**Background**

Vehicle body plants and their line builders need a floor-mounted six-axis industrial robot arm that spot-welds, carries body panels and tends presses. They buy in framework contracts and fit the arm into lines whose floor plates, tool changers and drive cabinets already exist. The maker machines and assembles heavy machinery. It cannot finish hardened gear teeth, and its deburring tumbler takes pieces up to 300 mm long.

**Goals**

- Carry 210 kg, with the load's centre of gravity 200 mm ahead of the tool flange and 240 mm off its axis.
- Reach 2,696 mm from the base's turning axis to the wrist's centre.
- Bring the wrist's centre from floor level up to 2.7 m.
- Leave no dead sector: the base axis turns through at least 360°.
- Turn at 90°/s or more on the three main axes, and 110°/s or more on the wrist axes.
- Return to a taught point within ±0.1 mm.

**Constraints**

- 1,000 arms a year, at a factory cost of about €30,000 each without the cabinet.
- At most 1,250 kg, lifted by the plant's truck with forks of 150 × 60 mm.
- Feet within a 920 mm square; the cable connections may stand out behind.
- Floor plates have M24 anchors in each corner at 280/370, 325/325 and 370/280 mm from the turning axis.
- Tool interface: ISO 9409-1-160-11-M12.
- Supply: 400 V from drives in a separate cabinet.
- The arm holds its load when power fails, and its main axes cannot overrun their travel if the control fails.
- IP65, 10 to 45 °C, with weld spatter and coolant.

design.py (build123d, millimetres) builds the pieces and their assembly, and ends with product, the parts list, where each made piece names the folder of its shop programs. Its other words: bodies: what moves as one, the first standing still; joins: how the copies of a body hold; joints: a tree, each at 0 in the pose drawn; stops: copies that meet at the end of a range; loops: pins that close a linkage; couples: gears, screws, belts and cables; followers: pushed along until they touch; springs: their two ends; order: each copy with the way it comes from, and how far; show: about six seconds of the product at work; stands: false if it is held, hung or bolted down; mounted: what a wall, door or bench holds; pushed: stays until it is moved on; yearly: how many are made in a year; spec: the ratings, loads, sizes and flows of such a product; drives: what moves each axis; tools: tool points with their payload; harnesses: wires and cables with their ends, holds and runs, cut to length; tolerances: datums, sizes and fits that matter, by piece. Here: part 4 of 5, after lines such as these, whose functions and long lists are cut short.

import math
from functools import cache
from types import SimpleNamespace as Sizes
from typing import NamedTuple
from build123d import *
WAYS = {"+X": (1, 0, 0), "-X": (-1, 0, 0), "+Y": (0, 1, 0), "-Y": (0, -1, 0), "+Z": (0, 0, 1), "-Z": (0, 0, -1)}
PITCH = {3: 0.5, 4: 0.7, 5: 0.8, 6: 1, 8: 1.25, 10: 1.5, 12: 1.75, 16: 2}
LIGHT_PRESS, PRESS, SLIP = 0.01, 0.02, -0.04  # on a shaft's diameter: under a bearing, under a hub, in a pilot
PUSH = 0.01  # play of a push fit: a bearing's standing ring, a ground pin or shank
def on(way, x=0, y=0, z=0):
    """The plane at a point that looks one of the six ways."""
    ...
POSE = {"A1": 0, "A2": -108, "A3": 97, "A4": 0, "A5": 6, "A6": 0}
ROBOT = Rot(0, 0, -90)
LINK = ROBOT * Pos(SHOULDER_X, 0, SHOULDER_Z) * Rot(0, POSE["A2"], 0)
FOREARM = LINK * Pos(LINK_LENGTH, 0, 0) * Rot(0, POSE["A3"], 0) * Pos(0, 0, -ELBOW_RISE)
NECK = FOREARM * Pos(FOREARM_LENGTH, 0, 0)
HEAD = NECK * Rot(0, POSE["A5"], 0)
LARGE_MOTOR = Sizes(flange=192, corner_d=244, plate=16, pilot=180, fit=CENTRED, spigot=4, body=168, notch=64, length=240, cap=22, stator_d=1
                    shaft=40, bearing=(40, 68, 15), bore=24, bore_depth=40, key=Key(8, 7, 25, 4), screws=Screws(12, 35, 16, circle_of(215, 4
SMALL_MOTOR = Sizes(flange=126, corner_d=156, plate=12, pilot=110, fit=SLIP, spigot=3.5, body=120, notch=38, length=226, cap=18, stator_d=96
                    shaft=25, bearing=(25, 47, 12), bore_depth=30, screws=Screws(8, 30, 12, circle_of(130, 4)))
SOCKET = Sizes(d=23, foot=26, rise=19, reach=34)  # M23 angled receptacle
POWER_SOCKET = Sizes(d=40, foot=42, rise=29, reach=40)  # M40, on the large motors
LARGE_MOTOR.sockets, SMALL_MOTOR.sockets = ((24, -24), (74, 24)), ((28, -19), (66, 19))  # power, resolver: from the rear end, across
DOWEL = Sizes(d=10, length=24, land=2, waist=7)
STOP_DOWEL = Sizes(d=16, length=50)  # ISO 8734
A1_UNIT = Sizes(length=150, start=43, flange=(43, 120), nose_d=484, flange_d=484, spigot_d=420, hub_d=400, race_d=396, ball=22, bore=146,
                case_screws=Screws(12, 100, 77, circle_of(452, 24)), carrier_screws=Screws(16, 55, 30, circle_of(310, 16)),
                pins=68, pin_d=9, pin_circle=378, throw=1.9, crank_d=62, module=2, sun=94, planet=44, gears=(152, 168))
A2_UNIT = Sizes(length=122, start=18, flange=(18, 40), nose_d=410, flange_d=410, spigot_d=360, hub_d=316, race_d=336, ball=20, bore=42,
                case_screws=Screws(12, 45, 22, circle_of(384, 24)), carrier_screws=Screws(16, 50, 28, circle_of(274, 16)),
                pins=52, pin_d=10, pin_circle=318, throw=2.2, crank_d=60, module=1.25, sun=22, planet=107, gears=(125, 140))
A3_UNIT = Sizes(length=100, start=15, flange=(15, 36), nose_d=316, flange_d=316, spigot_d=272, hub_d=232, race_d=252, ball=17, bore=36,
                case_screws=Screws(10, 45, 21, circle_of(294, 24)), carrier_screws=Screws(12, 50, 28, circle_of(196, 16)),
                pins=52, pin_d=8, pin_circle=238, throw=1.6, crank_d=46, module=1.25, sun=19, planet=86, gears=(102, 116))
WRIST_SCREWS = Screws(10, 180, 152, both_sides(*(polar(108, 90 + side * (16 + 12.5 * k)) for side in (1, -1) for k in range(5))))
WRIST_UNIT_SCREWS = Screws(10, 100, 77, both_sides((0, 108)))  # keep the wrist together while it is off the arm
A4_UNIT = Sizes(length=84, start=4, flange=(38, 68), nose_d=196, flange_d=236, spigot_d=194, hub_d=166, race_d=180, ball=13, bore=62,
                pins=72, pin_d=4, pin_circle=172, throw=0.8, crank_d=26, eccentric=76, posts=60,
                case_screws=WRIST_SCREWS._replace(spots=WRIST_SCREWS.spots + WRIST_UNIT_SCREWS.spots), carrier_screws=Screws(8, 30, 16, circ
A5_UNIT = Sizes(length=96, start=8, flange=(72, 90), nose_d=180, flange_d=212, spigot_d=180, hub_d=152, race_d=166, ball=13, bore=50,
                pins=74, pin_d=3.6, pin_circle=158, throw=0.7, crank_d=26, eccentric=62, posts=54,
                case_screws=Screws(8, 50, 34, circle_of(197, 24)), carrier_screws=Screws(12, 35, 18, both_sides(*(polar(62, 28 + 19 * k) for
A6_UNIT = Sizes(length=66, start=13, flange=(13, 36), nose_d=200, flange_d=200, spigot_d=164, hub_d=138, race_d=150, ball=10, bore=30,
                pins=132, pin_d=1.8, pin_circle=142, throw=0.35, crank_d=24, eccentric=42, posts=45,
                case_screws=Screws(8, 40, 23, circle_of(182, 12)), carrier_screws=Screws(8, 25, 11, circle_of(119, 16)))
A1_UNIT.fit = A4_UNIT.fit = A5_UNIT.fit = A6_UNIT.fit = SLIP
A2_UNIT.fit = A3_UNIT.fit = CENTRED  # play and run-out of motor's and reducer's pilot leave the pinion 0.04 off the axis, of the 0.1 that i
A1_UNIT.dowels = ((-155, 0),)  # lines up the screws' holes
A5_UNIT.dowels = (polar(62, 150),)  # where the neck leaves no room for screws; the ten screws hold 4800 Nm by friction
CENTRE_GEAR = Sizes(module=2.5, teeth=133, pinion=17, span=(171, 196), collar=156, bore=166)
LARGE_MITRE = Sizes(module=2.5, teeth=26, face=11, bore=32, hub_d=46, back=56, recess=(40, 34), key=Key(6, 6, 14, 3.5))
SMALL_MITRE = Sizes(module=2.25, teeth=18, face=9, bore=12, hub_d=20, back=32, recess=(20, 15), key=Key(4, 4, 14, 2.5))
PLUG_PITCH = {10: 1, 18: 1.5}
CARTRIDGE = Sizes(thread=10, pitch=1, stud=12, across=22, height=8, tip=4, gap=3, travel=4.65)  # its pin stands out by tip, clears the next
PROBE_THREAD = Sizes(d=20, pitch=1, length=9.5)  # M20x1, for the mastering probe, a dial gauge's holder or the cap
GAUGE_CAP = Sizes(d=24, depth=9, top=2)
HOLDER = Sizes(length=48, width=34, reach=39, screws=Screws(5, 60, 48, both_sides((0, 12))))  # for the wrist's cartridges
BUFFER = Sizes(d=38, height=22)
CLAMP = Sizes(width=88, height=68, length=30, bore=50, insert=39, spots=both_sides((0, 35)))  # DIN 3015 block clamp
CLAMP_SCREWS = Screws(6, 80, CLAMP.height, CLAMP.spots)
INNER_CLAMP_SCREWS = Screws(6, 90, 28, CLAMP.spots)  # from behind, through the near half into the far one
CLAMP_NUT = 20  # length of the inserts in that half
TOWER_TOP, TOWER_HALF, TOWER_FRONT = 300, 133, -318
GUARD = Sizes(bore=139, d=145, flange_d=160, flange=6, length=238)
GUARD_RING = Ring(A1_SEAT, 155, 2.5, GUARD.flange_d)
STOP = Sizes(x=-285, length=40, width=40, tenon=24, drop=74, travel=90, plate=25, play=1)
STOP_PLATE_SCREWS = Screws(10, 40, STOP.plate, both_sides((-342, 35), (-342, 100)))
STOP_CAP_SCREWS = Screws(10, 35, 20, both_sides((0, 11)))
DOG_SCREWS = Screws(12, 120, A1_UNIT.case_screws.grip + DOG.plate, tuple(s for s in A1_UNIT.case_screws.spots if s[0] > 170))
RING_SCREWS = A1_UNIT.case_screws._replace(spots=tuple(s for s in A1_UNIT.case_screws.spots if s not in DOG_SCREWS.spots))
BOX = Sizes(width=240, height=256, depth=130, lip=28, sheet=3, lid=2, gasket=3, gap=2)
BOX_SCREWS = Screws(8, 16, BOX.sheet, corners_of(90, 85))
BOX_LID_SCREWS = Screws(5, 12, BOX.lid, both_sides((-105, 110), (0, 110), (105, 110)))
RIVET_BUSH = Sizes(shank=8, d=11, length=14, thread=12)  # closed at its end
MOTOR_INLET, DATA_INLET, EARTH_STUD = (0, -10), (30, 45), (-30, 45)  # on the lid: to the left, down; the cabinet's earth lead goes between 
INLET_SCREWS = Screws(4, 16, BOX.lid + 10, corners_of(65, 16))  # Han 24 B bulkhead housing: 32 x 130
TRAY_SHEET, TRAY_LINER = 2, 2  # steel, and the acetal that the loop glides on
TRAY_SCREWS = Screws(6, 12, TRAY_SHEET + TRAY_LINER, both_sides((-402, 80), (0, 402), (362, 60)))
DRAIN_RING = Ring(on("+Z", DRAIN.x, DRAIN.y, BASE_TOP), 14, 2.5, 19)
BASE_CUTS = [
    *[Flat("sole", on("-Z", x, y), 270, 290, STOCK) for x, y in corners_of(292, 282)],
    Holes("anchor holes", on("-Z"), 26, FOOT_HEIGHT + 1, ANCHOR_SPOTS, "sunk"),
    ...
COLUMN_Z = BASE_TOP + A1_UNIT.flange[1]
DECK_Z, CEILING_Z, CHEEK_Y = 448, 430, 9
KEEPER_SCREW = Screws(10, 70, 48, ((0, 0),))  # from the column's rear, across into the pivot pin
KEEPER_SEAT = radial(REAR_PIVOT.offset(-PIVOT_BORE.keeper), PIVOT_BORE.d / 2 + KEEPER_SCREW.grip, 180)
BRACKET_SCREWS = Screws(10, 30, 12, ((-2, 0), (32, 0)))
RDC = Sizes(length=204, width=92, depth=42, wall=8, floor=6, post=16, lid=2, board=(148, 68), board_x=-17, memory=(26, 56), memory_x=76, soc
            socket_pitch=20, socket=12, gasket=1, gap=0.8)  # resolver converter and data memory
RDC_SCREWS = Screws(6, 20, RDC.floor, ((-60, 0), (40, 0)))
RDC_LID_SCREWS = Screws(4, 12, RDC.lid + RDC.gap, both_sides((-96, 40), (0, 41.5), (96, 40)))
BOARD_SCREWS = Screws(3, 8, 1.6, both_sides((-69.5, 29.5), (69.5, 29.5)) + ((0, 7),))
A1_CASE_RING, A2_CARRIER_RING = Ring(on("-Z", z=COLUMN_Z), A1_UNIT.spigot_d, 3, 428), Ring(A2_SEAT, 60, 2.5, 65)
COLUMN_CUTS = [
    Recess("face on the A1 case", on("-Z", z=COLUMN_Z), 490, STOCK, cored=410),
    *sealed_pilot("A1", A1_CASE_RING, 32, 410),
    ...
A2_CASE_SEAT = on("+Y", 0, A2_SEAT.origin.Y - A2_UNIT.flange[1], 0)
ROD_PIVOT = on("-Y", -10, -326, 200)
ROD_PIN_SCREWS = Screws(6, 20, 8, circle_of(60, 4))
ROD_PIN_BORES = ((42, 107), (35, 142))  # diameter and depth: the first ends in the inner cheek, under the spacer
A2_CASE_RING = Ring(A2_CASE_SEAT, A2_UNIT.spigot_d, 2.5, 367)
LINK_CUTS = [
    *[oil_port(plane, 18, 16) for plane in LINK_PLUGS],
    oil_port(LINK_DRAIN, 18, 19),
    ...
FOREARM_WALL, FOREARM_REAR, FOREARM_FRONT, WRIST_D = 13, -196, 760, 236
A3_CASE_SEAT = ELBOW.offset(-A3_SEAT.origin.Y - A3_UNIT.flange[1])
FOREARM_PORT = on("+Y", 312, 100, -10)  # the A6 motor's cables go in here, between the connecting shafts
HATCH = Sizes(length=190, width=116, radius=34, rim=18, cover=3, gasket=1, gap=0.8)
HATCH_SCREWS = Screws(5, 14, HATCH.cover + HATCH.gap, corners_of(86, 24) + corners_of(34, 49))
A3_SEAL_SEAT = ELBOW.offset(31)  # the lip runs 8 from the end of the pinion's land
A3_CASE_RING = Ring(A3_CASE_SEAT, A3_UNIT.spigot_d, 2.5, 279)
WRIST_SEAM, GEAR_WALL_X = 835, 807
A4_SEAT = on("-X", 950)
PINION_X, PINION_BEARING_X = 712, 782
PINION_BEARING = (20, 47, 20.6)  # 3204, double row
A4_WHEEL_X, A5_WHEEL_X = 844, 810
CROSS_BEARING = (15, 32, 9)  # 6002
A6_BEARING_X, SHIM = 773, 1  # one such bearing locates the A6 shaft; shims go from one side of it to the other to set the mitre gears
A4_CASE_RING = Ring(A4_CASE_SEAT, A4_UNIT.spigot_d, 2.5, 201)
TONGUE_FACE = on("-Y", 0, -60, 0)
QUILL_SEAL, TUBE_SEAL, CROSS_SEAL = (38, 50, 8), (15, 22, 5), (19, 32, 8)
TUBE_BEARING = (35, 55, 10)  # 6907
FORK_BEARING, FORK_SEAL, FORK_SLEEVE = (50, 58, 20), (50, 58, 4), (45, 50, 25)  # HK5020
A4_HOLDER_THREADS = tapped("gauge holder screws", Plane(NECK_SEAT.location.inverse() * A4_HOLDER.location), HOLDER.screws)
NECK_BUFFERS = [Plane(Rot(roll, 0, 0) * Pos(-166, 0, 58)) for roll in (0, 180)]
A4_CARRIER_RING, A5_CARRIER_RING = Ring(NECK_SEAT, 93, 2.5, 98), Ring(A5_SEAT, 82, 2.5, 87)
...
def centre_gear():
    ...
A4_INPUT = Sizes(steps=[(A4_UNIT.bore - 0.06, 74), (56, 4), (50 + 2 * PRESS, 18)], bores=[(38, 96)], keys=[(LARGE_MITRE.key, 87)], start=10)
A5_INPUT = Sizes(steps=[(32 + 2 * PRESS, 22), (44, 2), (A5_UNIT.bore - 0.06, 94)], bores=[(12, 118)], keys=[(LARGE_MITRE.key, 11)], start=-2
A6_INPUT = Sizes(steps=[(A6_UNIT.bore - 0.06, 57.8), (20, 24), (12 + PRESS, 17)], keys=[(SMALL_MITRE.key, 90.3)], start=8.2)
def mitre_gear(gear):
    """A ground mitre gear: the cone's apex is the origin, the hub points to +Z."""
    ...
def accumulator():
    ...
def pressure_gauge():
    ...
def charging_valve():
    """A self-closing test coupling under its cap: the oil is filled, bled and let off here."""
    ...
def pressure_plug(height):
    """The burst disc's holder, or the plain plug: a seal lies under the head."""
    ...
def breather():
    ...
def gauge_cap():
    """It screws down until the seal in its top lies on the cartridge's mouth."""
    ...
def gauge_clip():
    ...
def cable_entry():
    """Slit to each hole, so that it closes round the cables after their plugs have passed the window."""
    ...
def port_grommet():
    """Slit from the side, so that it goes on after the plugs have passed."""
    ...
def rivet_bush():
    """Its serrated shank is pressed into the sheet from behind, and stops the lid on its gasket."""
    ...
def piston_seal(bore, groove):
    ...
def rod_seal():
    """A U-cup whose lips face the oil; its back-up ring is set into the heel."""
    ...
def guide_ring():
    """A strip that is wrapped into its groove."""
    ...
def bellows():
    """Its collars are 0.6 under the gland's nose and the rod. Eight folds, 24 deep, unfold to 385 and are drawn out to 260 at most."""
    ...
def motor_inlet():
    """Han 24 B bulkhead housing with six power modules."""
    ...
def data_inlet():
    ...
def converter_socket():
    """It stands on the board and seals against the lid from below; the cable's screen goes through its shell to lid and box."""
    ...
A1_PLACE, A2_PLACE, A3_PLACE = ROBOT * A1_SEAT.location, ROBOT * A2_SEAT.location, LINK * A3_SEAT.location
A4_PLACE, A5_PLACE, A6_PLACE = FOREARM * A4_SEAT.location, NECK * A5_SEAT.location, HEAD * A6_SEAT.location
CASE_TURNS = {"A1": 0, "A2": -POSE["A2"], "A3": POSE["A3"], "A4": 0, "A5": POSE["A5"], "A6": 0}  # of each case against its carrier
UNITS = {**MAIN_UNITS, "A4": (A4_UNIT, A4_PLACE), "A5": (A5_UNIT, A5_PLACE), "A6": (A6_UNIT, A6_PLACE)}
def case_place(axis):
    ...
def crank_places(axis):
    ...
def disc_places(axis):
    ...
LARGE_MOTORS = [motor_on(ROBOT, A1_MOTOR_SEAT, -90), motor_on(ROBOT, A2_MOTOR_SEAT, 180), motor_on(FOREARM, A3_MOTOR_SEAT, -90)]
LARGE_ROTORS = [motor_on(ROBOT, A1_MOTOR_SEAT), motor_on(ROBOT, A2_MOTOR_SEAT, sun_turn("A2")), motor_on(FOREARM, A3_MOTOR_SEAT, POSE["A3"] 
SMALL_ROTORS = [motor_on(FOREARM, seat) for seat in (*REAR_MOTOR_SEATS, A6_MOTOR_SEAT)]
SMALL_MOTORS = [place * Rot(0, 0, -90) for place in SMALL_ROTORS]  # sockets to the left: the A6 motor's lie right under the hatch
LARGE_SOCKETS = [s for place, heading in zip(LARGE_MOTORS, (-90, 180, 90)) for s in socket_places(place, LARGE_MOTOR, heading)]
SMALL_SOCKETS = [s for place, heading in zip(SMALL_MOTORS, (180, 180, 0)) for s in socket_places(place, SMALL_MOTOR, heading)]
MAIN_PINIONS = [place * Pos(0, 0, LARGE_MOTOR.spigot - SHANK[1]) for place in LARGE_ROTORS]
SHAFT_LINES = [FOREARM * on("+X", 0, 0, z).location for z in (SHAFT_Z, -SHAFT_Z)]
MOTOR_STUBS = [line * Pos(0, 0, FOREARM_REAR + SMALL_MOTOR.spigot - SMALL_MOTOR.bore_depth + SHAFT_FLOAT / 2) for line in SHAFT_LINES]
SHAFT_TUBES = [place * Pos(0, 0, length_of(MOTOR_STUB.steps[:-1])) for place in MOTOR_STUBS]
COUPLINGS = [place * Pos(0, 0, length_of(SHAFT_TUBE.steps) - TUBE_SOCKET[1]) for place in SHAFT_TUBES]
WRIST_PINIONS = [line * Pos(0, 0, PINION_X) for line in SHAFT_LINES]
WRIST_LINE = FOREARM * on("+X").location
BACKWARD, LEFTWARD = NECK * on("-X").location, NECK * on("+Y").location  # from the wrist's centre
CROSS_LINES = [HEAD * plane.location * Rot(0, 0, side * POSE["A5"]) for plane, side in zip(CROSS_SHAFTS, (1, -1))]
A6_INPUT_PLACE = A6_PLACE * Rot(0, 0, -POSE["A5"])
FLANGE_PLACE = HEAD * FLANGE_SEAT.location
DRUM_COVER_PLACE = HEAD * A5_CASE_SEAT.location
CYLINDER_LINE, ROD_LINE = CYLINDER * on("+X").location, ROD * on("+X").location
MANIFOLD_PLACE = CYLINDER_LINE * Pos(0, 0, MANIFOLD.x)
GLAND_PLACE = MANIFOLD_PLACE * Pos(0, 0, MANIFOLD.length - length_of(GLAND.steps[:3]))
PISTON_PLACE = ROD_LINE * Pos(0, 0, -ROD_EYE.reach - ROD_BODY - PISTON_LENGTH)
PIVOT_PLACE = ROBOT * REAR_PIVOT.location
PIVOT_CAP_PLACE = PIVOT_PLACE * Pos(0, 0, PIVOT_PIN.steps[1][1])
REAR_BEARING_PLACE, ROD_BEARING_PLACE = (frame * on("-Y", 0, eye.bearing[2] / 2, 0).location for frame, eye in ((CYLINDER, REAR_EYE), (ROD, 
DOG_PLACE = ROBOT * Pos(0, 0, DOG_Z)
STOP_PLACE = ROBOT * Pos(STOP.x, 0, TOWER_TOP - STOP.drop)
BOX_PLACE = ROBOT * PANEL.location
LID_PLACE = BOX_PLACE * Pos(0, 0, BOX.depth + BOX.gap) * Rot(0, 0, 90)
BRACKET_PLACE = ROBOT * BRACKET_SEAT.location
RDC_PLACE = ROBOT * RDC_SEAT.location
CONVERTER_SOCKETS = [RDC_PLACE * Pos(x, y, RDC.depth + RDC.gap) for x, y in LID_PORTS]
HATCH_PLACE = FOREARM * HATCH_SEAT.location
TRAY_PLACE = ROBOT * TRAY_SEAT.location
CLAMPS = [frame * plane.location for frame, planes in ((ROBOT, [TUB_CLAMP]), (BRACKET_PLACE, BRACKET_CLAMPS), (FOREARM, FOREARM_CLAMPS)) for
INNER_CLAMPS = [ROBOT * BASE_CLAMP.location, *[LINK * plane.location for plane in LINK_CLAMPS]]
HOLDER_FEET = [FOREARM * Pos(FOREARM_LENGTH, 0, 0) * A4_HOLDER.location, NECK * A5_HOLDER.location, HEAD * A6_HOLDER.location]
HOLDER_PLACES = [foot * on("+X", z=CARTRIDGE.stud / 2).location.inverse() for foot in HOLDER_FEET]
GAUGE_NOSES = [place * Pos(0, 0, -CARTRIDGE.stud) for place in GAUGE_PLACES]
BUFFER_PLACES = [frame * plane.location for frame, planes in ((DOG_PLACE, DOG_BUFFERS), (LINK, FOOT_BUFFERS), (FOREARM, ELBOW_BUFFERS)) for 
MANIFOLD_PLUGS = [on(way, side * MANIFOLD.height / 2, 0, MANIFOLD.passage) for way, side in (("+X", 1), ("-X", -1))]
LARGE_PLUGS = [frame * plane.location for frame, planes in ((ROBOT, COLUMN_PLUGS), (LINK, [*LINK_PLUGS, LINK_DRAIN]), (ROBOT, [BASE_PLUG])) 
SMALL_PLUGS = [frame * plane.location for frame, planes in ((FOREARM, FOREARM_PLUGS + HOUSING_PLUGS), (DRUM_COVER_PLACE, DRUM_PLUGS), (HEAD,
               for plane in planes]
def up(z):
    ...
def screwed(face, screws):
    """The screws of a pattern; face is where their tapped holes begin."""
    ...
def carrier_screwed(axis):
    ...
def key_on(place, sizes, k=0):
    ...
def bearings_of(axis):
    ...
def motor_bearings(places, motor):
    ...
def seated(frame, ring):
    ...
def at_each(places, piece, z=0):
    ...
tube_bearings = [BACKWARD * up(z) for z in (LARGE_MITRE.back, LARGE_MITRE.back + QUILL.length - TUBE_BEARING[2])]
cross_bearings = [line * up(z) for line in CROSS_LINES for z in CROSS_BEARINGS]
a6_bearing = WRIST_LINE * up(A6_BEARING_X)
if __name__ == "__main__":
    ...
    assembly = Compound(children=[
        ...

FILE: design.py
        *screwed(ROBOT * up(TOWER_TOP), STOP_PLATE_SCREWS),  # Stop plate screw
        STOP_PLACE * make_trailing_stop(),  # Trailing stop-1
        STOP_PLACE * up(STOP.drop + STOP.plate) * make_stop_cap(),  # Stop cap-1
        *screwed(STOP_PLACE * up(STOP.drop + STOP.plate), STOP_CAP_SCREWS),  # Stop cap screw
        BOX_PLACE * make_connector_box(),  # Connector box-1
        *at_each([BOX_PLACE * on(way, z=BOX.depth / 2).location for way in ("+Y", "-Y")], make_connector_box_side(), BOX.width / 2),  # Connector box side
        BOX_PLACE * cable_entry(),  # Cable entry-1
        LID_PLACE * up(-(BOX.gap + BOX.gasket) / 2) * make_connector_gasket(),  # Connector gasket-1
        *screwed(BOX_PLACE, BOX_SCREWS),  # Connector box screw
        *at_each([LID_PLACE * Pos(spot) for spot in BOX_LID_SCREWS.spots], rivet_bush()),  # Rivet bush
        LID_PLACE * make_connector_lid(),  # Connector lid-1
        *screwed(LID_PLACE, BOX_LID_SCREWS),  # Connector lid screw
        LID_PLACE * Pos(*MOTOR_INLET, BOX.lid) * motor_inlet(),  # Motor inlet-1
        *screwed(LID_PLACE * Pos(MOTOR_INLET), INLET_SCREWS),  # Motor inlet screw
        *at_each([LID_PLACE * on("-Z", *MOTOR_INLET).location * Pos(spot) for spot in INLET_SCREWS.spots], hexagon(7, 0, 3.2, 4)),  # Motor inlet nut
        LID_PLACE * Pos(*DATA_INLET, BOX.lid) * data_inlet(),  # Data inlet-1
        LID_PLACE * Pos(*DATA_INLET) * hexagon(24, -4, 0, 20),  # Data inlet nut-1
        LID_PLACE * on("-Z", *EARTH_STUD).location * cap_screw(8, 20),  # Earth screw-1
        *at_each([LID_PLACE * Pos(*EARTH_STUD, BOX.lid + 6.8 * k) for k in (0, 1)], hexagon(13, 0, 6.8, 8)),  # Earth nut

        case_place("A1") * reducer_case(A1_UNIT),  # A1 reducer case-1
        A1_PLACE * reducer_carrier(A1_UNIT),  # A1 reducer carrier-1
        *bearings_of("A1"),  # A1 main bearing
        case_place("A1") * up(A1_UNIT.start) * output_seal(A1_UNIT),  # A1 output seal-1
        *at_each(crank_places("A1"), reducer_crank(A1_UNIT)),  # A1 crank
        *at_each(disc_places("A1"), cycloid_disc(A1_UNIT)),  # A1 cycloid disc
        A1_PLACE * centre_gear(),  # A1 centre gear-1
        A1_PLACE * drum(CENTRE_GEAR.bore - 0.06, A1_UNIT.length, CENTRE_GEAR.span[1], bore=CENTRE_GEAR.collar),  # A1 centre bearing-1
        *carrier_screwed("A1"),  # A1 carrier screw
        TRAY_PLACE * make_glide_liner(),  # Glide liner-1
        TRAY_PLACE * up(TRAY_LINER) * make_cable_tray(),  # Cable tray-1
        *screwed(TRAY_PLACE, TRAY_SCREWS),  # Cable tray screw
        *screwed(ROBOT * on("-Z", z=COLUMN_Z).location, RING_SCREWS),  # A1 case screw
        DOG_PLACE * make_stop_dog(),  # Stop dog-1
        *screwed(ROBOT * on("-Z", z=COLUMN_Z).location, DOG_SCREWS),  # Stop dog screw
        ROBOT * make_column(),  # Column-1
        ROBOT * on("-Z", z=CEILING_Z + 12).location * lip_seal(GUARD.d, 170, 12),  # Guard tube seal-1
        MAIN_PINIONS[0] * make_a1_pinion(),  # A1 pinion-1
        *screwed(MAIN_PINIONS[0], A1_PINION.screw),  # A1 pinion screw
        LARGE_MOTORS[0] * up(6) * lip_seal(55, 72, 8),  # A1 pinion seal-1
        BRACKET_PLACE * make_hose_bracket(),  # Hose bracket-1
        *screwed(BRACKET_PLACE, BRACKET_SCREWS),  # Hose bracket screw
        RDC_PLACE * make_converter_box(),  # Converter box-1
        *screwed(RDC_PLACE, RDC_SCREWS),  # Converter box screw
        RDC_PLACE * BOARD_SEATS[0][0].location * make_converter_board(),  # Converter board-1
        RDC_PLACE * BOARD_SEATS[1][0].location * make_memory_board(),  # Memory board-1
        *[screw for plane, screws in BOARD_SEATS for screw in screwed(RDC_PLACE * plane.location, screws)],  # Board screw
        RDC_PLACE * up(RDC.depth + (RDC.gap - RDC.gasket) / 2) * make_converter_gasket(),  # Converter gasket-1
        RDC_PLACE * up(RDC.depth + RDC.gap) * make_converter_lid(),  # Converter lid-1
        *screwed(RDC_PLACE * up(RDC.depth), RDC_LID_SCREWS),  # Converter lid screw
        *at_each(CONVERTER_SOCKETS, converter_socket()),  # Converter socket
        *at_each(CONVERTER_SOCKETS, hexagon(14, 0, 3, RDC.socket), RDC.lid),  # Converter socket nut

        case_place("A2") * reducer_case(A2_UNIT),  # A2 reducer case-1
        A2_PLACE * reducer_carrier(A2_UNIT),  # A2 reducer carrier-1
        *bearings_of("A2"),  # A2 main bearing
        case_place("A2") * up(A2_UNIT.start) * output_seal(A2_UNIT),  # A2 output seal-1
        *at_each(crank_places("A2"), reducer_crank(A2_UNIT)),  # A2 crank
        *at_each(disc_places("A2"), cycloid_disc(A2_UNIT)),  # A2 cycloid disc
        *carrier_screwed("A2"),  # A2 carrier screw
        *screwed(LINK * A2_CASE_SEAT.location, A2_UNIT.case_screws),  # A2 case screw
        MAIN_PINIONS[1] * make_a2_pinion(),  # A2 pinion-1
        *screwed(MAIN_PINIONS[1], A2_PINION.screw),  # A2 pinion screw
        LINK * make_link_arm(),  # Link arm-1

        case_place("A3") * reducer_case(A3_UNIT),  # A3 reducer case-1
        A3_PLACE * reducer_carrier(A3_UNIT),  # A3 reducer carrier-1
        *bearings_of("A3"),  # A3 main bearing
        case_place("A3") * up(A3_UNIT.start) * output_seal(A3_UNIT),  # A3 output seal-1
        *at_each(crank_places("A3"), reducer_crank(A3_UNIT)),  # A3 crank
        *at_each(disc_places("A3"), cycloid_disc(A3_UNIT)),  # A3 cycloid disc
        *carrier_screwed("A3"),  # A3 carrier screw
        *screwed(FOREARM * A3_CASE_SEAT.location, A3_UNIT.case_screws),  # A3 case screw
        MAIN_PINIONS[2] * make_a3_pinion(),  # A3 pinion-1
        *screwed(MAIN_PINIONS[2], A3_PINION.screw),  # A3 pinion screw
        *at_each([LARGE_MOTORS[1] * up(6), FOREARM * A3_SEAL_SEAT.location], lip_seal(35, 52, 7)),  # Main pinion seal
        FOREARM * make_forearm(),  # Forearm-1
        HATCH_PLACE * up((HATCH.gap - HATCH.gasket) / 2) * make_hatch_gasket(),  # Hatch gasket-1
        HATCH_PLACE * up(HATCH.gap) * make_hatch_cover(),  # Hatch cover-1
        *screwed(HATCH_PLACE, HATCH_SCREWS),  # Hatch screw

        *at_each(LARGE_MOTORS, motor_housing(LARGE_MOTOR)),  # Large motor housing
        *at_each(LARGE_MOTORS, motor_stator(LARGE_MOTOR)),  # Large motor stator
        *at_each(LARGE_ROTORS, motor_rotor(LARGE_MOTOR)),  # Large motor rotor
        *at_each(LARGE_MOTORS, motor_brake(LARGE_MOTOR)),  # Large motor brake
        *at_each(LARGE_MOTORS, motor_resolver(LARGE_MOTOR)),  # Large motor resolver
        *motor_bearings(LARGE_MOTORS, LARGE_MOTOR),  # Large motor bearing
        *at_each(LARGE_SOCKETS[::2], motor_socket(POWER_SOCKET)),  # Large motor power socket
        *at_each(LARGE_SOCKETS[1::2], motor_socket(SOCKET)),  # Large motor socket
        *[screw for place in LARGE_MOTORS for screw in screwed(place * Rot(180, 0, 0), LARGE_MOTOR.screws)],  # Large motor screw
        *[key_on(place, A1_PINION) for place in MAIN_PINIONS],  # Key 8x25
        *at_each(SMALL_MOTORS, motor_housing(SMALL_MOTOR)),  # Small motor housing
        *at_each(SMALL_MOTORS, motor_stator(SMALL_MOTOR)),  # Small motor stator
        *at_each(SMALL_ROTORS, motor_rotor(SMALL_MOTOR)),  # Small motor rotor
        *at_each(SMALL_MOTORS, motor_brake(SMALL_MOTOR)),  # Small motor brake
        *at_each(SMALL_MOTORS, motor_resolver(SMALL_MOTOR)),  # Small motor resolver
        *motor_bearings(SMALL_MOTORS, SMALL_MOTOR),  # Small motor bearing
        *at_each(SMALL_SOCKETS, motor_socket(SOCKET)),  # Small motor socket
        *[screw for place in SMALL_MOTORS for screw in screwed(place * Rot(180, 0, 0), SMALL_MOTOR.screws)],  # Small motor screw

        *at_each(SHAFT_TUBES, make_connecting_shaft()),  # Connecting shaft
        *at_each(MOTOR_STUBS, make_motor_stub()),  # Motor stub
        *at_each(COUPLINGS, make_coupling()),  # Coupling
        FOREARM * make_wrist_rear_housing(),  # Wrist rear housing-1
        FOREARM * make_wrist_gear_ring(),  # Wrist gear ring-1

        *screwed(WRIST_LINE * up(FOREARM_FRONT), WRIST_SCREWS),  # Wrist screw
        *screwed(WRIST_LINE * up(WRIST_SEAM), WRIST_UNIT_SCREWS),  # Wrist unit screw
        WRIST_PINIONS[0] * make_a4_pinion(),  # A4 pinion-1
        WRIST_PINIONS[1] * make_a5_pinion(),  # A5 pinion-1
        *at_each(SHAFT_LINES, inner_ring(*PINION_BEARING), PINION_BEARING_X),  # Pinion bearing inner
        *at_each(SHAFT_LINES, outer_ring(*PINION_BEARING), PINION_BEARING_X),  # Pinion bearing outer
        *at_each(SHAFT_LINES, shaft_circlip(19, 1.2, 4, 2.6, 2, 3.6), PINION_BEARING_X - 1.2),  # Circlip 20
        *at_each(SHAFT_LINES, bore_circlip(49.5, 1.75, 6.4, 4.4, 2.5, 7.3), PINION_BEARING_X + PINION_BEARING[2]),  # Bore circlip 47
        *at_each(SHAFT_LINES, lip_seal(20, 35, 7), FOREARM_FRONT + 1),  # Wrist pinion seal
        WRIST_LINE * up(FOREARM_FRONT) * lip_seal(15, 35, 7),  # A6 shaft seal-1
        a6_bearing * inner_ring(*CROSS_BEARING),  # A6 shaft bearing inner-1
        a6_bearing * outer_ring(*CROSS_BEARING),  # A6 shaft bearing outer-1
        *at_each([a6_bearing * up(z) for z in (CROSS_BEARING[2], -SHIM)], drum(19.5, 0, SHIM, bore=15.1)),  # Shim pack
        *at_each([a6_bearing * up(z) for z in (CROSS_BEARING[2] + SHIM, -SHIM - 1)], shaft_circlip(A6_GROOVE[0], 1, 3.6, 2.2, 1.7, 3)),  # Circlip 15
        WRIST_LINE * up(A4_WHEEL_X) * make_a4_wheel(),  # A4 wheel-1
        WRIST_LINE * up(A5_WHEEL_X) * make_a5_wheel(),  # A5 wheel-1
        case_place("A4") * reducer_case(A4_UNIT),  # A4 reducer case-1
        A4_PLACE * reducer_carrier(A4_UNIT),  # A4 reducer carrier-1
        *bearings_of("A4"),  # A4 main bearing
        case_place("A4") * up(A4_UNIT.start) * output_seal(A4_UNIT),  # A4 output seal-1
        A4_PLACE * reducer_input(A4_UNIT, A4_INPUT),  # A4 reducer input-1
        *at_each(disc_places("A4"), cycloid_disc(A4_UNIT)),  # A4 cycloid disc
        *carrier_screwed("A4"),  # A4 carrier screw

        NECK * make_wrist_neck(),  # Wrist neck-1
        WRIST_LINE * up(A4_SEAT.origin.X) * make_quill(),  # Quill-1
        BACKWARD * up(A5_TUBE.start) * make_a5_tube(),  # A5 tube-1
        *at_each(tube_bearings, inner_ring(*TUBE_BEARING)),  # Tube bearing inner
        *at_each(tube_bearings, outer_ring(*TUBE_BEARING)),  # Tube bearing outer
        tube_bearings[1] * up(TUBE_BEARING[2]) * shaft_circlip(33, 1.5, 5.6, 3.9, 2.5, 5),  # Circlip 35-1
        BACKWARD * up(A5_TUBE.start + length_of(A5_TUBE.steps[:-2])) * shaft_circlip(WHEEL_GROOVE[0], 1.5, 5.2, 3.6, 2.5, 5),  # Circlip 32-1
        WRIST_LINE * up(A4_SEAT.origin.X + length_of(QUILL_BODY.bores[:2]) - QUILL_SEAL[2]) * twin_seal(*QUILL_SEAL),  # Quill seal-1
        BACKWARD * up(A5_TUBE.start + length_of(A5_TUBE.bores[:2])) * twin_seal(*TUBE_SEAL),  # A5 tube seal-1
        BACKWARD * up(A5_TUBE.start) * drum(NEEDLE_BEARING[1], 0, NEEDLE_BEARING[2], bore=NEEDLE_BEARING[0] + 0.03),  # Needle bearing-1
        BACKWARD * up(A6_SHAFT.start) * make_a6_shaft(),  # A6 shaft-1
        *at_each([BACKWARD, LEFTWARD], mitre_gear(LARGE_MITRE)),  # Large mitre gear
        *[key_on(BACKWARD, A5_TUBE), key_on(BACKWARD, A5_TUBE, 1), key_on(A4_PLACE, A4_INPUT), key_on(A5_PLACE, A5_INPUT)],  # Key 6x14
        *at_each([BACKWARD, *CROSS_LINES, HEAD * on("+X", CROSS_X).location * Rot(0, 0, POSE["A5"])], mitre_gear(SMALL_MITRE)),  # Small mitre gear
        *[key_on(BACKWARD, A6_SHAFT), *[key_on(line, CROSS_SHAFT) for line in CROSS_LINES], key_on(A6_INPUT_PLACE, A6_INPUT)],  # Key 4x14
        LEFTWARD * up(TONGUE_FACE.origin.Y + FORK_SEAL[2]) * drum(FORK_BEARING[1], 0, FORK_BEARING[2], bore=FORK_BEARING[0] + 0.02),  # Fork bearing outer-1
        LEFTWARD * up(TONGUE_FACE.origin.Y) * lip_seal(*FORK_SEAL),  # Fork seal-1
        HEAD * FORK_SHOULDER.location * drum(FORK_SLEEVE[1] - PUSH, -FORK_SLEEVE[2], 0, bore=FORK_SLEEVE[0]),  # Fork sleeve-1
        *at_each([NECK * plane.location for plane in NECK_BUFFERS], buffer(22, 6, 6)),  # A5 buffer

        HEAD * make_swivel_head(),  # Swivel head-1
        case_place("A5") * reducer_case(A5_UNIT),  # A5 reducer case-1
        A5_PLACE * reducer_carrier(A5_UNIT),  # A5 reducer carrier-1
        *bearings_of("A5"),  # A5 main bearing
        case_place("A5") * up(A5_UNIT.start) * output_seal(A5_UNIT),  # A5 output seal-1
        A5_PLACE * reducer_input(A5_UNIT, A5_INPUT, A5_UNIT.pins * CASE_TURNS["A5"]),  # A5 reducer input-1
        *at_each(disc_places("A5"), cycloid_disc(A5_UNIT)),  # A5 cycloid disc
        *carrier_screwed("A5"),  # A5 carrier screw
        DRUM_COVER_PLACE * make_drum_cover(),  # Drum cover-1
        *screwed(DRUM_COVER_PLACE, A5_UNIT.case_screws),  # A5 case screw
        HEAD * make_a6_gear_case(),  # A6 gear case-1
        *screwed(HEAD * CHEEK_SEAT.location, CHEEK_SCREWS),  # Gear case screw
        *at_each(CROSS_LINES, make_cross_shaft(), CROSS_SHAFT.start),  # Cross shaft
        *at_each(cross_bearings, inner_ring(*CROSS_BEARING)),  # Cross bearing inner
        *at_each(cross_bearings, outer_ring(*CROSS_BEARING)),  # Cross bearing outer
        *at_each(CROSS_LINES, twin_seal(CROSS_SEAL[0], CROSS_SEAL[1] + PUSH, CROSS_SEAL[2]), CROSS_BEARINGS[1] - CROSS_SEAL[2] - 2),  # Cross shaft seal
        *at_each(CROSS_LINES, bore_circlip(33.7, 1.2, 5.4, 3.2, 2.5, 6.6), CROSS_BEARINGS[1] + CROSS_BEARING[2]),  # Bore circlip 32
        a6_bearing * up(-1.2) * bore_circlip(33.7, 1.2, 5.4, 3.2, 2.5, 6.6),  # Bore circlip 32-3
        *at_each(CROSS_LINES, shaft(SIDE_GEAR), -SIDE_SPUR.y),  # Side gear
        *[key_on(line, CROSS_SHAFT, 1) for line in CROSS_LINES],  # Key 5x12
        HEAD * make_oval_cover(),  # Oval cover-1
        *screwed(HEAD * COVER_SEAT.location, COVER_SCREWS),  # Oval cover screw
        case_place("A6") * reducer_case(A6_UNIT),  # A6 reducer case-1
        A6_PLACE * reducer_carrier(A6_UNIT),  # A6 reducer carrier-1
        *bearings_of("A6"),  # A6 main bearing
        case_place("A6") * up(A6_UNIT.start) * output_seal(A6_UNIT),  # A6 output seal-1
        A6_INPUT_PLACE * reducer_input(A6_UNIT, A6_INPUT, POSE["A5"]),  # A6 reducer input-1
        *at_each(disc_places("A6"), cycloid_disc(A6_UNIT)),  # A6 cycloid disc
        *screwed(HEAD * A6_CASE_SEAT.location, A6_UNIT.case_screws),  # A6 case screw
        FLANGE_PLACE * make_tool_flange(),  # Tool flange-1
        *carrier_screwed("A6"),  # A6 carrier screw

        PIVOT_PLACE * up(-PIVOT_PIN.steps[0][1]) * make_pivot_pin(),  # Pivot pin-1
        *screwed(ROBOT * KEEPER_SEAT.offset(-KEEPER_SCREW.grip).location, KEEPER_SCREW),  # Pivot keeper screw
        PIVOT_PLACE * make_pivot_spacer(),  # Pivot spacer-1
        REAR_BEARING_PLACE * inner_ring(*REAR_EYE.bearing),  # Rear eye bearing inner-1
        REAR_BEARING_PLACE * outer_ring(*REAR_EYE.bearing),  # Rear eye bearing outer-1
        PIVOT_CAP_PLACE * make_pivot_cap(),  # Pivot cap-1
        *screwed(PIVOT_CAP_PLACE, PIVOT_CAP_SCREWS),  # Pivot cap screw
        CYLINDER * on("-Y", 0, REAR_EYE.width / 2, 0).location * make_rear_eye(),  # Rear eye-1
        CYLINDER_LINE * up(REAR_EYE.reach) * make_cylinder_bottom(),  # Cylinder bottom-1
        CYLINDER_LINE * up(REAR_EYE.reach + BOTTOM) * make_cylinder_tube(),  # Cylinder tube-1
        MANIFOLD_PLACE * make_manifold(),  # Manifold-1
        *at_each([MANIFOLD_PLACE * on("-Z", x).location for x in (MANIFOLD.port_z, -MANIFOLD.port_z)], accumulator()),  # Accumulator
        MANIFOLD_PLACE * MANIFOLD_SIDE.location * Pos(SIDE_PORTS[0]) * pressure_gauge(),  # Pressure gauge-1
        MANIFOLD_PLACE * MANIFOLD_SIDE.location * Pos(SIDE_PORTS[1]) * charging_valve(),  # Charging valve-1
        MANIFOLD_PLACE * MANIFOLD_PLUGS[0].location * pressure_plug(14),  # Burst disc-1
        MANIFOLD_PLACE * MANIFOLD_PLUGS[1].location * pressure_plug(5),  # Pressure plug-1
        CYLINDER_LINE * up(REAR_EYE.reach + BOTTOM) * BREATHER.location * breather(),  # Breather-1
        GLAND_PLACE * make_gland(),  # Gland-1
        *screwed(MANIFOLD_PLACE * up(MANIFOLD.length), GLAND_SCREWS),  # Gland screw
        GLAND_PLACE * ROD_SEAL_GROOVE.plane.offset(0.5).location * rod_seal(),  # Rod seal-1
        GLAND_PLACE * up(GLAND.steps[0][1]) * piston_seal(GLAND_D, GLAND_GROOVE),  # Gland seal-1
        PISTON_PLACE * up(length_of(PISTON.steps[:3])) * piston_seal(CYLINDER_BORE, SEAL_GROOVE),  # Piston seal-1
        *at_each([PISTON_PLACE * up(length_of(PISTON.steps[:k])) for k in (1, 5)], guide_ring()),  # Piston guide ring
        GLAND_PLACE * up(length_of(GLAND.bores[:1])) * drum(ROD_BUSH[0] + 2 * PRESS, 0, ROD_BUSH[1], bore=ROD_D + 0.06),  # Rod bush-1
        GLAND_PLACE * up(length_of(GLAND.bores[:2])) * lip_seal(ROD_D + SLIP, *WIPER),  # Rod wiper-1
        GLAND_PLACE * up(length_of(GLAND.steps[:4])) * bellows(),  # Bellows-1
        PISTON_PLACE * make_piston(),  # Piston-1
        PISTON_PLACE * up(PISTON_LENGTH - ROD_THREAD.length) * make_piston_rod(),  # Piston rod-1
        ROD * Rot(0, 180, 0) * on("-Y", 0, ROD_EYE.width / 2, 0).location * make_rod_eye(),  # Rod eye-1
        ROD_BEARING_PLACE * inner_ring(*ROD_EYE.bearing),  # Rod eye bearing inner-1
        ROD_BEARING_PLACE * outer_ring(*ROD_EYE.bearing),  # Rod eye bearing outer-1
        LINK * ROD_PIVOT.offset(-length_of(ROD_PIN.steps[:2])).location * make_rod_pin(),  # Rod pin-1
        LINK * ROD_PIVOT.offset(-ROD_PIN_BORES[0][1]).location * make_rod_spacer(),  # Rod spacer-1
        *screwed(LINK * ROD_PIVOT.location, ROD_PIN_SCREWS),  # Rod pin screw

        seated(ROBOT, GUARD_RING),  # Guard tube O-ring-1
        seated(ROBOT, DRAIN_RING),  # Drain O-ring-1
        seated(ROBOT, A1_CASE_RING),  # A1 case O-ring-1
        seated(ROBOT, A2_CARRIER_RING),  # A2 carrier O-ring-1
        seated(LINK, A2_CASE_RING),  # A2 case O-ring-1
        seated(FOREARM, A3_CASE_RING),  # A3 case O-ring-1
        seated(FOREARM, A4_CASE_RING),  # A4 case O-ring-1
        seated(NECK, A4_CARRIER_RING),  # A4 carrier O-ring-1
        seated(NECK, A5_CARRIER_RING),  # A5 carrier O-ring-1
        seated(NECK, QUILL_RING),  # Quill O-ring-1
        seated(DRUM_COVER_PLACE, DRUM_RING),  # Drum cover O-ring-1
        seated(HEAD, A6_CASE_RING),  # A6 case O-ring-1
        FOREARM * FOREARM_PORT.location * port_grommet(),  # Forearm grommet-1
        *at_each(BUFFER_PLACES, buffer(BUFFER.d, BUFFER.height, 8)),  # Stop buffer
        *at_each(GAUGE_NOSES, make_gauge_cartridge()),  # Gauge cartridge
        *at_each(GAUGE_NOSES, make_gauge_pin(), -CARTRIDGE.tip),  # Gauge pin
        *at_each(GAUGE_NOSES, make_gauge_spring(), GAUGE.bores[0][1]),  # Gauge spring
        *at_each(GAUGE_NOSES, gauge_clip()),  # Gauge clip
        *at_each(GAUGE_NOSES, gauge_cap(), length_of(GAUGE.steps)),  # Gauge cap
        *at_each(HOLDER_PLACES, make_gauge_holder()),  # Gauge holder
        *[screw for foot in HOLDER_FEET for screw in screwed(foot, HOLDER.screws)],  # Gauge holder screw
        *at_each(LARGE_PLUGS, oil_plug(18)),  # Oil plug M18
        *at_each(SMALL_PLUGS, oil_plug(10)),  # Oil plug M10
        *at_each(CLAMPS, hose_clamp()),  # Hose clamp
        *[screw for place in CLAMPS for screw in screwed(place, CLAMP_SCREWS)],  # Hose clamp screw
        *at_each(INNER_CLAMPS, hose_clamp(CLAMP_NUT)),  # Inner hose clamp
        *at_each([INNER_CLAMPS[0], CLAMPS[0]], clamp_insert()),  # Clamp insert
        *[screw for place in INNER_CLAMPS for screw in screwed(place * Rot(180, 0, 0), INNER_CLAMP_SCREWS)],  # Inner clamp screw
    ])

# ---------------------------------------------------------------- product

ORANGE, BLACK, STEEL = "#f57a14 paint", "#222226 paint", "bright steel"
IRON, CAST_ALLOY, GEAR_STEEL, SHAFT_STEEL, C45, S355, S235 = ("ductile iron", "aluminium A356", "case-hardening steel 16MnCr5", "alloy steel 42CrMo4",
                                                             "steel C45", "structural steel S355", "mild steel S235")


def at(frame, x=0, y=0, z=0):
    return [round(v, 4) for v in (frame * Pos(x, y, z)).position]


def toward(frame, way="+Z"):
    return [round(v, 7) for v in (frame * Pos(WAYS.get(way, way))).position - frame.position]


def some(name, *numbers):
    return [f"{name}-{k}" for k in numbers]


def every(name, count=None):
    return some(name, *range(1, (count or len(SCREWS[name].spots)) + 1))


def one(*names):
    return [f"{name}-1" for name in names]


def thread(d, pitch, start, end, male=False):
    return {"male": male, "d": d, "pitch": pitch, "from": list(start), "to": list(end)}


def stud(d, pitch, length):
    return [thread(d, pitch, (0, 0, 0), (0, 0, -length), True)]


def threads_of(cuts, name):
    return [thread(c.d, c.pitch, at(c.plane.location, x, y), at(c.plane.location, x, y, -c.depth)) for c in cuts if c.name == name for x, y in c.spots]


def made(material, finish, *names):
    return {name: {"folder": name.lower().replace(" ", "_"), "material": material, "finish": finish} for name in names}


def bought(name, grams, finish=STEEL, material="steel", **more):
    return {"bought": name, "material": material, "finish": finish, "grams": grams, **more}


def rubber(name, grams, finish="black rubber", **more):
    return bought(name, grams, finish, "rubber FKM" if "FKM" in name else "rubber", **more)


def bearing(piece, name, grams):
    return {f"{piece} inner": bought(name, 0.3 * grams), f"{piece} outer": bought(name, 0.7 * grams)}


def motor_pieces(size, name, kg):
    shares = {"housing": (0.24, BLACK), "stator": (0.39, "copper"), "rotor": (0.23, STEEL), "brake": (0.09, "zinc steel"), "resolver": (0.006, "brass"),
              "bearing": (0.007, STEEL), "socket": (0.005, "zinc steel"), **({"power socket": (0.005, "zinc steel")} if size == "Large" else {})}
    return {f"{size} motor {part}": bought(name, round(1000 * kg * share), finish) for part, (share, finish) in shares.items()}


def reducer_pieces(axis, name, kg, finish):
    unit = UNITS[axis][0]
    holes = [thread(unit.carrier_screws.size, PITCH[unit.carrier_screws.size], (x, y, 0), (x, y, carrier_thread_depth(unit))) for x, y in unit.carrier_screws.spots]
    shares = {"reducer case": 0.3, "main bearing": 0.025, "reducer carrier": 0.38, "cycloid disc": 0.1, **({"crank": 0.02} if two_stage(unit) else {"reducer input": 0.055})}
    pieces = {f"{axis} {part}": bought(name, round(1000 * kg * share)) for part, share in shares.items()}
    pieces[f"{axis} reducer case"]["finish"] = finish
    pieces[f"{axis} reducer carrier"].update(threads=holes, finish=BLACK if axis == "A1" else "blackened steel")
    return {**pieces, f"{axis} output seal": bought(name, 2 * kg, "black rubber", "rubber FKM")}


SCREWS = {
    "Stop plate screw": STOP_PLATE_SCREWS, "Stop cap screw": STOP_CAP_SCREWS, "Connector box screw": BOX_SCREWS, "Connector lid screw": BOX_LID_SCREWS,
    "Motor inlet screw": INLET_SCREWS, "A1 case screw": RING_SCREWS, "Stop dog screw": DOG_SCREWS, "Hose bracket screw": BRACKET_SCREWS,
    "Converter box screw": RDC_SCREWS, "Board screw": BOARD_SCREWS, "Converter lid screw": RDC_LID_SCREWS, "Large motor screw": LARGE_MOTOR.screws,
    "Small motor screw": SMALL_MOTOR.screws, "Wrist screw": WRIST_SCREWS, "Wrist unit screw": WRIST_UNIT_SCREWS, "Gear case screw": CHEEK_SCREWS,
    "Oval cover screw": COVER_SCREWS, "Pivot cap screw": PIVOT_CAP_SCREWS, "Gland screw": GLAND_SCREWS, "Rod pin screw": ROD_PIN_SCREWS,
    "Hose clamp screw": CLAMP_SCREWS, "Inner clamp screw": INNER_CLAMP_SCREWS, "Hatch screw": HATCH_SCREWS, "Gauge holder screw": HOLDER.screws,
    "A1 pinion screw": A1_PINION.screw, "A2 pinion screw": A2_PINION.screw, "A3 pinion screw": A3_PINION.screw, "Cable tray screw": TRAY_SCREWS,
    "Pivot keeper screw": KEEPER_SCREW,
    **{f"{axis} carrier screw": unit.carrier_screws for axis, (unit, _) in UNITS.items()},
    **{f"{axis} case screw": UNITS[axis][0].case_screws for axis in ("A2", "A3", "A5", "A6")},
}
O_RINGS = {"Guard tube": GUARD_RING, "A1 case": A1_CASE_RING, "A2 carrier": A2_CARRIER_RING, "A2 case": A2_CASE_RING, "A3 case": A3_CASE_RING, "A4 case": A4_CASE_RING,
           "A4 carrier": A4_CARRIER_RING, "A5 carrier": A5_CARRIER_RING, "Drum cover": DRUM_RING, "A6 case": A6_CASE_RING, "Drain": DRAIN_RING, "Quill": QUILL_RING}
A1_REDUCER = "hollow two-stage cycloidal reducer 7000 Nm with centre gear"
PIECES = {
    **made(IRON, BLACK, "Base"),
    **made(IRON, ORANGE, "Column", "Link arm", "Wrist neck"),
    # The iron is EN-GJS-500-7; the light castings come from the foundry in the T6 temper, a step that is not listed
    **made(CAST_ALLOY, ORANGE, "Forearm", "Wrist rear housing", "Wrist gear ring", "Swivel head", "A6 gear case", "Oval cover", "Drum cover"),
    **made(CAST_ALLOY, BLACK, "Converter box"),
    **made(GEAR_STEEL, STEEL, "A1 pinion", "A2 pinion", "A3 pinion", "A4 pinion", "A5 pinion", "A4 wheel", "A5 wheel", "Motor stub", "Coupling"),
    **made(SHAFT_STEEL, STEEL, "A5 tube", "A6 shaft", "Cross shaft", "Pivot pin"),
    **made(SHAFT_STEEL, "chrome", "Piston rod"),
    **made(SHAFT_STEEL, "blackened steel", "Rod pin", "Tool flange"),
    **made(SHAFT_STEEL, BLACK, "Stop dog", "Trailing stop"),
    **made(C45, STEEL, "Guard tube"),
    **made(S355, STEEL, "Connecting shaft", "Quill", "Pivot spacer", "Rod spacer"),
    **made(S235, ORANGE, "Hatch cover", "Gauge holder"),
    **made(S355, BLACK, "Stop plate", "Stop cap", "Rear eye", "Rod eye", "Cylinder bottom", "Cylinder tube", "Manifold", "Pivot cap"),
    **made(IRON, STEEL, "Piston", "Gland"),
    **made("rubber", "black rubber", "Converter gasket", "Hatch gasket"),
    **made("acetal (POM)", "black plastic", "Glide liner"),
    **made("foam", "black rubber", "Connector gasket"),  # closed-cell EPDM
    **made(S235, BLACK, "Connector box", "Connector box side", "Connector lid", "Hose bracket", "Converter lid", "Cable tray"),
    **made("stainless steel 303", "stainless steel", "Gauge cartridge", "Gauge pin"),
    **made("stainless steel 304", "stainless steel", "Gauge spring"),
    **made("FR4", "green plastic", "Converter board", "Memory board"),
    **{name: {"bought": f"ISO4762 M{screws.size}x{screws.length}", "finish": "blackened steel"} for name, screws in SCREWS.items()},
    **motor_pieces("Large", "AC servo motor 27 Nm 4500 rpm 400 V with 24 V brake and resolver", 24),
    **motor_pieces("Small", "AC servo motor 11 Nm 6000 rpm 400 V with 24 V brake and resolver", 12),
    **reducer_pieces("A1", A1_REDUCER, 130, BLACK),
    "A1 centre gear": bought(A1_REDUCER, 12000), "A1 centre bearing": bought(A1_REDUCER, 700),
    **reducer_pieces("A2", "two-stage cycloidal reducer 7000 Nm", 92, "#5a2c14 paint"),
    **reducer_pieces("A3", "two-stage cycloidal reducer 4900 Nm", 50, "#5a2c14 paint"),
    **reducer_pieces("A4", "hollow cycloidal reducer 71:1 1500 Nm", 18, ORANGE),
    **reducer_pieces("A5", "cycloidal reducer 74:1 1500 Nm", 18, "blackened steel"),
    **reducer_pieces("A6", "cycloidal reducer 131:1 900 Nm", 9, "blackened steel"),
    **bearing("Pinion bearing", "double-row ball bearing 3204, 20 x 47 x 20.6", 160),
    **bearing("Tube bearing", "ball bearing 6907, 35 x 55 x 10", 75),

    **bearing("Cross bearing", "ball bearing 6002, 15 x 32 x 9", 30),
    **bearing("A6 shaft bearing", "ball bearing 6002, 15 x 32 x 9", 30),
    **bearing("Rear eye bearing", "sealed roller bearing NNF 5009, 45 x 75 x 40", 700),
    **bearing("Rod eye bearing", "sealed roller bearing NNF 5007, 35 x 62 x 36", 450),
    "Needle bearing": bought("drawn cup needle bearing HK1512, 15 x 21 x 12", 11),
    "Fork bearing outer": bought("drawn cup needle bearing HK5020, 50 x 58 x 20", 70),
    "Fork sleeve": bought("hardened inner ring IR 45 x 50 x 25, plunge-ground for a seal", 71),
    "Shim pack": bought("pack of ten shim rings 15 x 19.5 x 0.1", 1),
    "Side gear": bought("hardened spur gear with ground teeth, grade 5, module 2, 49 teeth, six holes", 830),  # 23 m/s
    "Carrier dowel": bought(f"hardened diamond locating pin {DOWEL.d} x {DOWEL.length}, shank m6, head e7", 12),
    "Stop dowel": bought(f"hardened dowel pin ISO 8734, {STOP_DOWEL.d} m6 x {STOP_DOWEL.length}", 79),
    "Large mitre gear": bought("hardened and ground mitre gear, module 2.5, 26 teeth", 300),
    "Small mitre gear": bought("hardened and ground mitre gear, module 2.25, 18 teeth", 70),
    **{f"Key {key.width}x{key.length}": bought(f"parallel key DIN6885 A {key.width} x {key.height} x {key.length}, steel C45", round(key.width * key.height * key.length / 137, 1), material="steel C45")
       for key in (LARGE_MOTOR.key, LARGE_MITRE.key, SMALL_MITRE.key, SIDE_SPUR.key)},
    **{piece: bought(name, grams, "blackened spring steel", "spring steel", flexible=True) for piece, name, grams in (
        ("Gauge clip", "retaining washer DIN 6799 3.2", 0.1), ("Circlip 15", "shaft circlip DIN 471 15 x 1, groove 14.3 x 1.1", 0.7),
        ("Circlip 20", "shaft circlip DIN 471 20 x 1.2, groove 19 x 1.3", 1.3), ("Circlip 35", "shaft circlip DIN 471 35 x 1.5, groove 33 x 1.6", 4),
        ("Circlip 32", "shaft circlip DIN 471 32 x 1.5, groove 30.3 x 1.6", 3.5),
        ("Bore circlip 32", "bore circlip DIN 472 32 x 1.2, groove 33.7 x 1.3", 2.3), ("Bore circlip 47", "bore circlip DIN 472 47 x 1.75, groove 49.5 x 1.85", 6))},
    **{piece: rubber(f"rotary shaft seal {size}, FKM", grams) for piece, size, grams in (
        ("Guard tube seal", "145 x 170 x 12", 150), ("A1 pinion seal", "55 x 72 x 8", 30), ("Main pinion seal", "35 x 52 x 7", 18),
        ("Wrist pinion seal", "20 x 35 x 7", 10), ("A6 shaft seal", "15 x 35 x 7", 11), ("Fork seal", "50 x 58 x 4", 5))},
    **{piece: rubber("twin-lip rotary shaft seal {} x {} x {}, for oil on both sides, FKM".format(*size), grams) for piece, size, grams in (
        ("Quill seal", QUILL_SEAL, 14), ("A5 tube seal", TUBE_SEAL, 2), ("Cross shaft seal", CROSS_SEAL, 9))},
    **{f"{name} O-ring": rubber(f"O-ring {ring.bore} x {ring.cord}, FKM", round((ring.bore + ring.cord) * ring.cord ** 2 / 220, 1)) for name, ring in O_RINGS.items()},
    "Rod seal": rubber("hydraulic rod seal 36 x 44 x 5.8 with back-up ring, 400 bar, polyurethane", 3),
    "Gland seal": rubber("hydraulic static seal 60 x 52 x 5 with back-up rings, 400 bar, FKM", 5),
    "Piston seal": rubber("hydraulic piston seal 56 x 48 x 5 with back-up rings, 400 bar, FKM", 5),
    "Rod wiper": rubber("metal-cased rod wiper seal 36 x 46 x 7, FKM", 10),
    "Piston guide ring": bought("split guide ring 56 x 53 x 9.7, bronze-filled PTFE", 6, "#6b5a3c plastic", "PTFE", flexible=True),
    "Rod bush": bought("wrapped plain bush 36 x 40 x 20, PTFE-lined", 35),
    "Breather": bought("sintered bronze breather filter, stud M5", 3, "brass", threads=stud(5, PITCH[5], 6)),
    "Burst disc": bought("burst disc 400 bar in its holder, stud M18x1.5 with face seal", 70, "zinc steel", threads=stud(18, 1.5, 11)),
    "Pressure plug": bought("hydraulic screw plug 400 bar, stud M18x1.5 with face seal", 40, "zinc steel", threads=stud(18, 1.5, 11)),
    "Bellows": rubber("rod bellows 56 / 36, 50 to 300 long, NBR", 90),
    "Clamp insert": rubber("split rubber insert 50 / 39 for a DIN 3015 clamp", 40),
    "Forearm grommet": rubber("slit rubber grommet for a 44 hole and two cables, 10 and 7", 30),
    "Cable entry": rubber("slit rubber cable entry grommet for a 116 x 64 window and seven cables, IP65", 130),
    "Edge protector": rubber("round-nosed rubber edge protector for a 139 tube, NBR 90 Shore", 55),
    "Converter socket": bought("screened M12 board connector, 8 poles, rear-mounted with seal, IP67", 18, "zinc steel", threads=[thread(RDC.socket, 1, (0, 0, 0), (0, 0, 14), True)]),
    "Converter socket nut": bought("panel nut M12x1", 1.3, "zinc steel", threads=[thread(RDC.socket, 1, (0, 0, 0), (0, 0, 3))]),
    "Stop buffer": rubber("polyurethane stop buffer 38 x 22 with stud M8", 45, "#f2efe6 plastic", threads=stud(8, PITCH[8], 10)),
    "A5 buffer": rubber("polyurethane stop buffer 22 x 6 with stud M6", 6, "#f2efe6 plastic", threads=stud(6, PITCH[6], 7.5)),
    **{f"Oil plug M{size}": bought(f"screw plug DIN906 M{size}x{pitch}, steel", round(size ** 3 / 330), "zinc steel", threads=stud(size, pitch, plug_length(size))) for size, pitch in PLUG_PITCH.items()},
    "Accumulator": bought("hydraulic diaphragm accumulator 1 l 400 bar, nitrogen at 156 bar, stud M18x1.5 with face seal", 4800, BLACK, threads=stud(18, 1.5, 14)),
    "Pressure gauge": bought("back-entry pressure gauge 50, 0 to 400 bar, stud M12x1.5 with face seal", 130, "#eeeeee paint", threads=stud(12, 1.5, 11)),
    "Charging valve": bought("self-closing test coupling 630 bar with cap, stud M12x1.5 with face seal", 70, "zinc steel", threads=stud(12, 1.5, 11)),
    "Hose clamp": bought("split block clamp DIN 3015 for conduit", 110, "black plastic", "PA6"),
    "Inner hose clamp": bought("split block clamp DIN 3015 for conduit, with threaded inserts", 130, "black plastic", "PA6",
                               threads=[thread(6, 1, (x, y, CLAMP.height - CLAMP_NUT), (x, y, CLAMP.height)) for x, y in CLAMP.spots]),
    "Motor inlet": bought("heavy-duty bulkhead connector 24 B with flange gasket, 690 V, six modules of three 40 A and four 10 A contacts", 420, "grey paint", "aluminium"),
    "Gauge cap": bought("protective screw cap M20x1 with seal", 3, "black plastic", "PA6", threads=[thread(PROBE_THREAD.d, PROBE_THREAD.pitch, (0, 0, -GAUGE_CAP.depth), (0, 0, 0))]),
    "Motor inlet nut": {"bought": "ISO4032 M4"},
    "Rivet bush": bought("serrated rivet bush M5 with closed end, for 3 mm sheet", 6, "zinc steel", threads=[thread(5, PITCH[5], (0, 0, 0), (0, 0, -RIVET_BUSH.thread))]),
    "Data inlet": bought("M23 panel connector with seal, 9 poles", 60, "zinc steel", threads=stud(20, 1.5, 12)),
    "Data inlet nut": bought("panel nut M20x1.5", 7, "zinc steel", threads=[thread(20, 1.5, (0, 0, 0), (0, 0, -4))]),
    "Earth screw": {"bought": "ISO4762 M8x20"}, "Earth nut": {"bought": "ISO4032 M8"},
}
for piece, cuts in (("Base", BASE_CUTS), ("Column", COLUMN_CUTS), ("Link arm", LINK_CUTS), ("Gauge holder", HOLDER_CUTS)):
    PIECES[piece]["threads"] = threads_of(cuts, "gauge cartridge")
PIECES["Gauge cartridge"]["threads"] = [thread(CARTRIDGE.thread, CARTRIDGE.pitch, (0, 0, 0), (0, 0, GAUGE.steps[0][1]), True),
                                        thread(PROBE_THREAD.d, PROBE_THREAD.pitch, (0, 0, length_of(GAUGE.steps[:-1])), (0, 0, length_of(GAUGE.steps)), True)]
PIECES["Rod eye"]["threads"] = threads_of(ROD_EYE_CUTS, "thread for the rod")
PIECES["Piston"]["threads"] = threads_of(PISTON.cuts, "thread for the rod")
PIECES["Large motor rotor"]["threads"] = threads_of([ROTOR_THREAD], ROTOR_THREAD.name)
PIECES["A4 reducer case"]["threads"] = threads_of([A4_HOLDER_THREADS], A4_HOLDER_THREADS.name)
PIECES["Piston rod"]["threads"] = [thread(ROD_THREAD.d, ROD_THREAD.pitch, (0, 0, z), (0, 0, z + ROD_END[0][1]), True) for z in (0, length_of(PISTON_ROD.steps[:-1]))]


def sockets_of(size, k):
    return [f"Large motor power socket-{k}", f"Large motor socket-{k}"] if size == "Large" else some("Small motor socket", 2 * k - 1, 2 * k)


def motor_fixed(size, k):
    return [f"{size} motor {part}-{k}" for part in ("housing", "stator", "brake", "resolver")] + some(f"{size} motor bearing", 2 * k - 1, 2 * k) + sockets_of(size, k)


def motor_screws(size, k):
    return some(f"{size} motor screw", *range(4 * k - 3, 4 * k + 1))


def case_side(axis):
    return one(f"{axis} reducer case", f"{axis} output seal") + every(f"{axis} main bearing", 2)


def carrier_side(axis):
    return one(f"{axis} reducer carrier") + every(f"{axis} carrier screw")


def clamp(k, inner=False):
    return [f"{'Inner hose' if inner else 'Hose'} clamp-{k}", *some(f"{'Inner' if inner else 'Hose'} clamp screw", 2 * k - 1, 2 * k)]


def gauge(k):
    """What stands still of axis k's gauge; the wrist's have a holder."""
    return [f"Gauge cartridge-{k}", f"Gauge spring-{k}", f"Gauge cap-{k}"] + [f"Gauge holder-{k - 3}", *some("Gauge holder screw", 2 * k - 7, 2 * k - 6)] * (k > 3)


def rings(name, k=1):
    return [f"{name} inner-{k}", f"{name} outer-{k}"]


COUPLED = {"A5 rotor with A4": "Small motor bearing-3", "A6 rotor with A5": "Small motor bearing-6", "A6 rotor with A4": "Small motor bearing-5"}
BODIES = {
    "base": one("Base"),
    "trailing stop": one("Trailing stop", "Stop cap") + every("Stop cap screw"),
    "column": [*one("Column", "Stop dog", "Guard tube seal", "A1 pinion seal", "Main pinion seal", "Hose bracket", "Converter box", "Converter board", "Memory board",
                    "Converter lid", "Converter gasket", "A1 case O-ring", "A2 carrier O-ring", "Pivot pin", "Pivot spacer", "Pivot cap", "Rear eye bearing inner"),
               *case_side("A1"), *carrier_side("A2"),
               *[c for name in ("A1 case", "Stop dog", "Hose bracket", "Converter box", "Converter lid", "Pivot cap", "Pivot keeper") for c in every(f"{name} screw")],
               *[c for k in (1, 2) for c in motor_fixed("Large", k) + motor_screws("Large", k)], *every("Board screw", 7), *every("Converter socket", 7), *every("Converter socket nut", 7),
               *clamp(1), "Clamp insert-2", *clamp(2), *clamp(3), *some("Stop buffer", 1, 2), *some("Oil plug M18", 1, 2), *gauge(2)],
    "link arm": [*one("Link arm", "A2 case O-ring", "Rod pin", "Rod spacer", "Rod eye bearing inner"), *case_side("A2"), *every("A2 case screw"), *carrier_side("A3"), *every("Rod pin screw"),
                 *clamp(2, True), *clamp(3, True), *some("Stop buffer", 3, 4), *some("Oil plug M18", 3, 4, 5), *gauge(3)],
    "forearm": [*one("Forearm", "Wrist rear housing", "Wrist gear ring", "A6 shaft seal", "A3 case O-ring", "A4 case O-ring", "Forearm grommet"),
                *one("Hatch cover", "Hatch gasket", "A6 shaft bearing outer"), *every("Hatch screw"), "Bore circlip 32-3",
                "Main pinion seal-2", *case_side("A3"), *every("A3 case screw"), *case_side("A4"),
                *motor_fixed("Large", 3), *motor_screws("Large", 3), *[c for k in (1, 2, 3) for c in motor_fixed("Small", k) + motor_screws("Small", k) if c not in COUPLED.values()],
                *every("Wrist screw"), *every("Wrist unit screw"), *[c for name in ("Pinion bearing outer", "Bore circlip 47", "Wrist pinion seal") for c in every(name, 2)],
                *clamp(4), *clamp(5), *some("Stop buffer", 5, 6), *every("Oil plug M10", 4), *gauge(4)],
    "neck": [*one("Wrist neck", "Quill", "Fork bearing outer", "Fork seal", "A4 carrier O-ring", "A5 carrier O-ring", "Quill O-ring", "Quill seal"), "Oil plug M10-11",
             *carrier_side("A4"), *carrier_side("A5"), *every("Tube bearing outer", 2), *every("A5 buffer", 2), "Carrier dowel-2", *gauge(5)],
    "head": [*one("Swivel head", "Drum cover", "A6 gear case", "Oval cover", "Fork sleeve", "Drum cover O-ring", "A6 case O-ring"), *case_side("A5"), *case_side("A6"),
             *[c for name in ("A5 case", "A6 case", "Gear case", "Oval cover") for c in every(f"{name} screw")], *every("Cross bearing outer", 4),
             *every("Bore circlip 32", 2), *every("Cross shaft seal", 2), *some("Oil plug M10", 5, 6, 7, 8, 9, 10), *gauge(6)],
    "flange": one("Tool flange") + carrier_side("A6"),
    "cylinder": [*one("Rear eye", "Rear eye bearing outer", "Cylinder bottom", "Cylinder tube", "Manifold", "Pressure gauge", "Charging valve", "Gland", "Rod seal", "Bellows"),
                 *every("Accumulator", 2), *every("Gland screw"), *one("Gland seal", "Burst disc", "Pressure plug", "Breather", "Rod bush", "Rod wiper")],
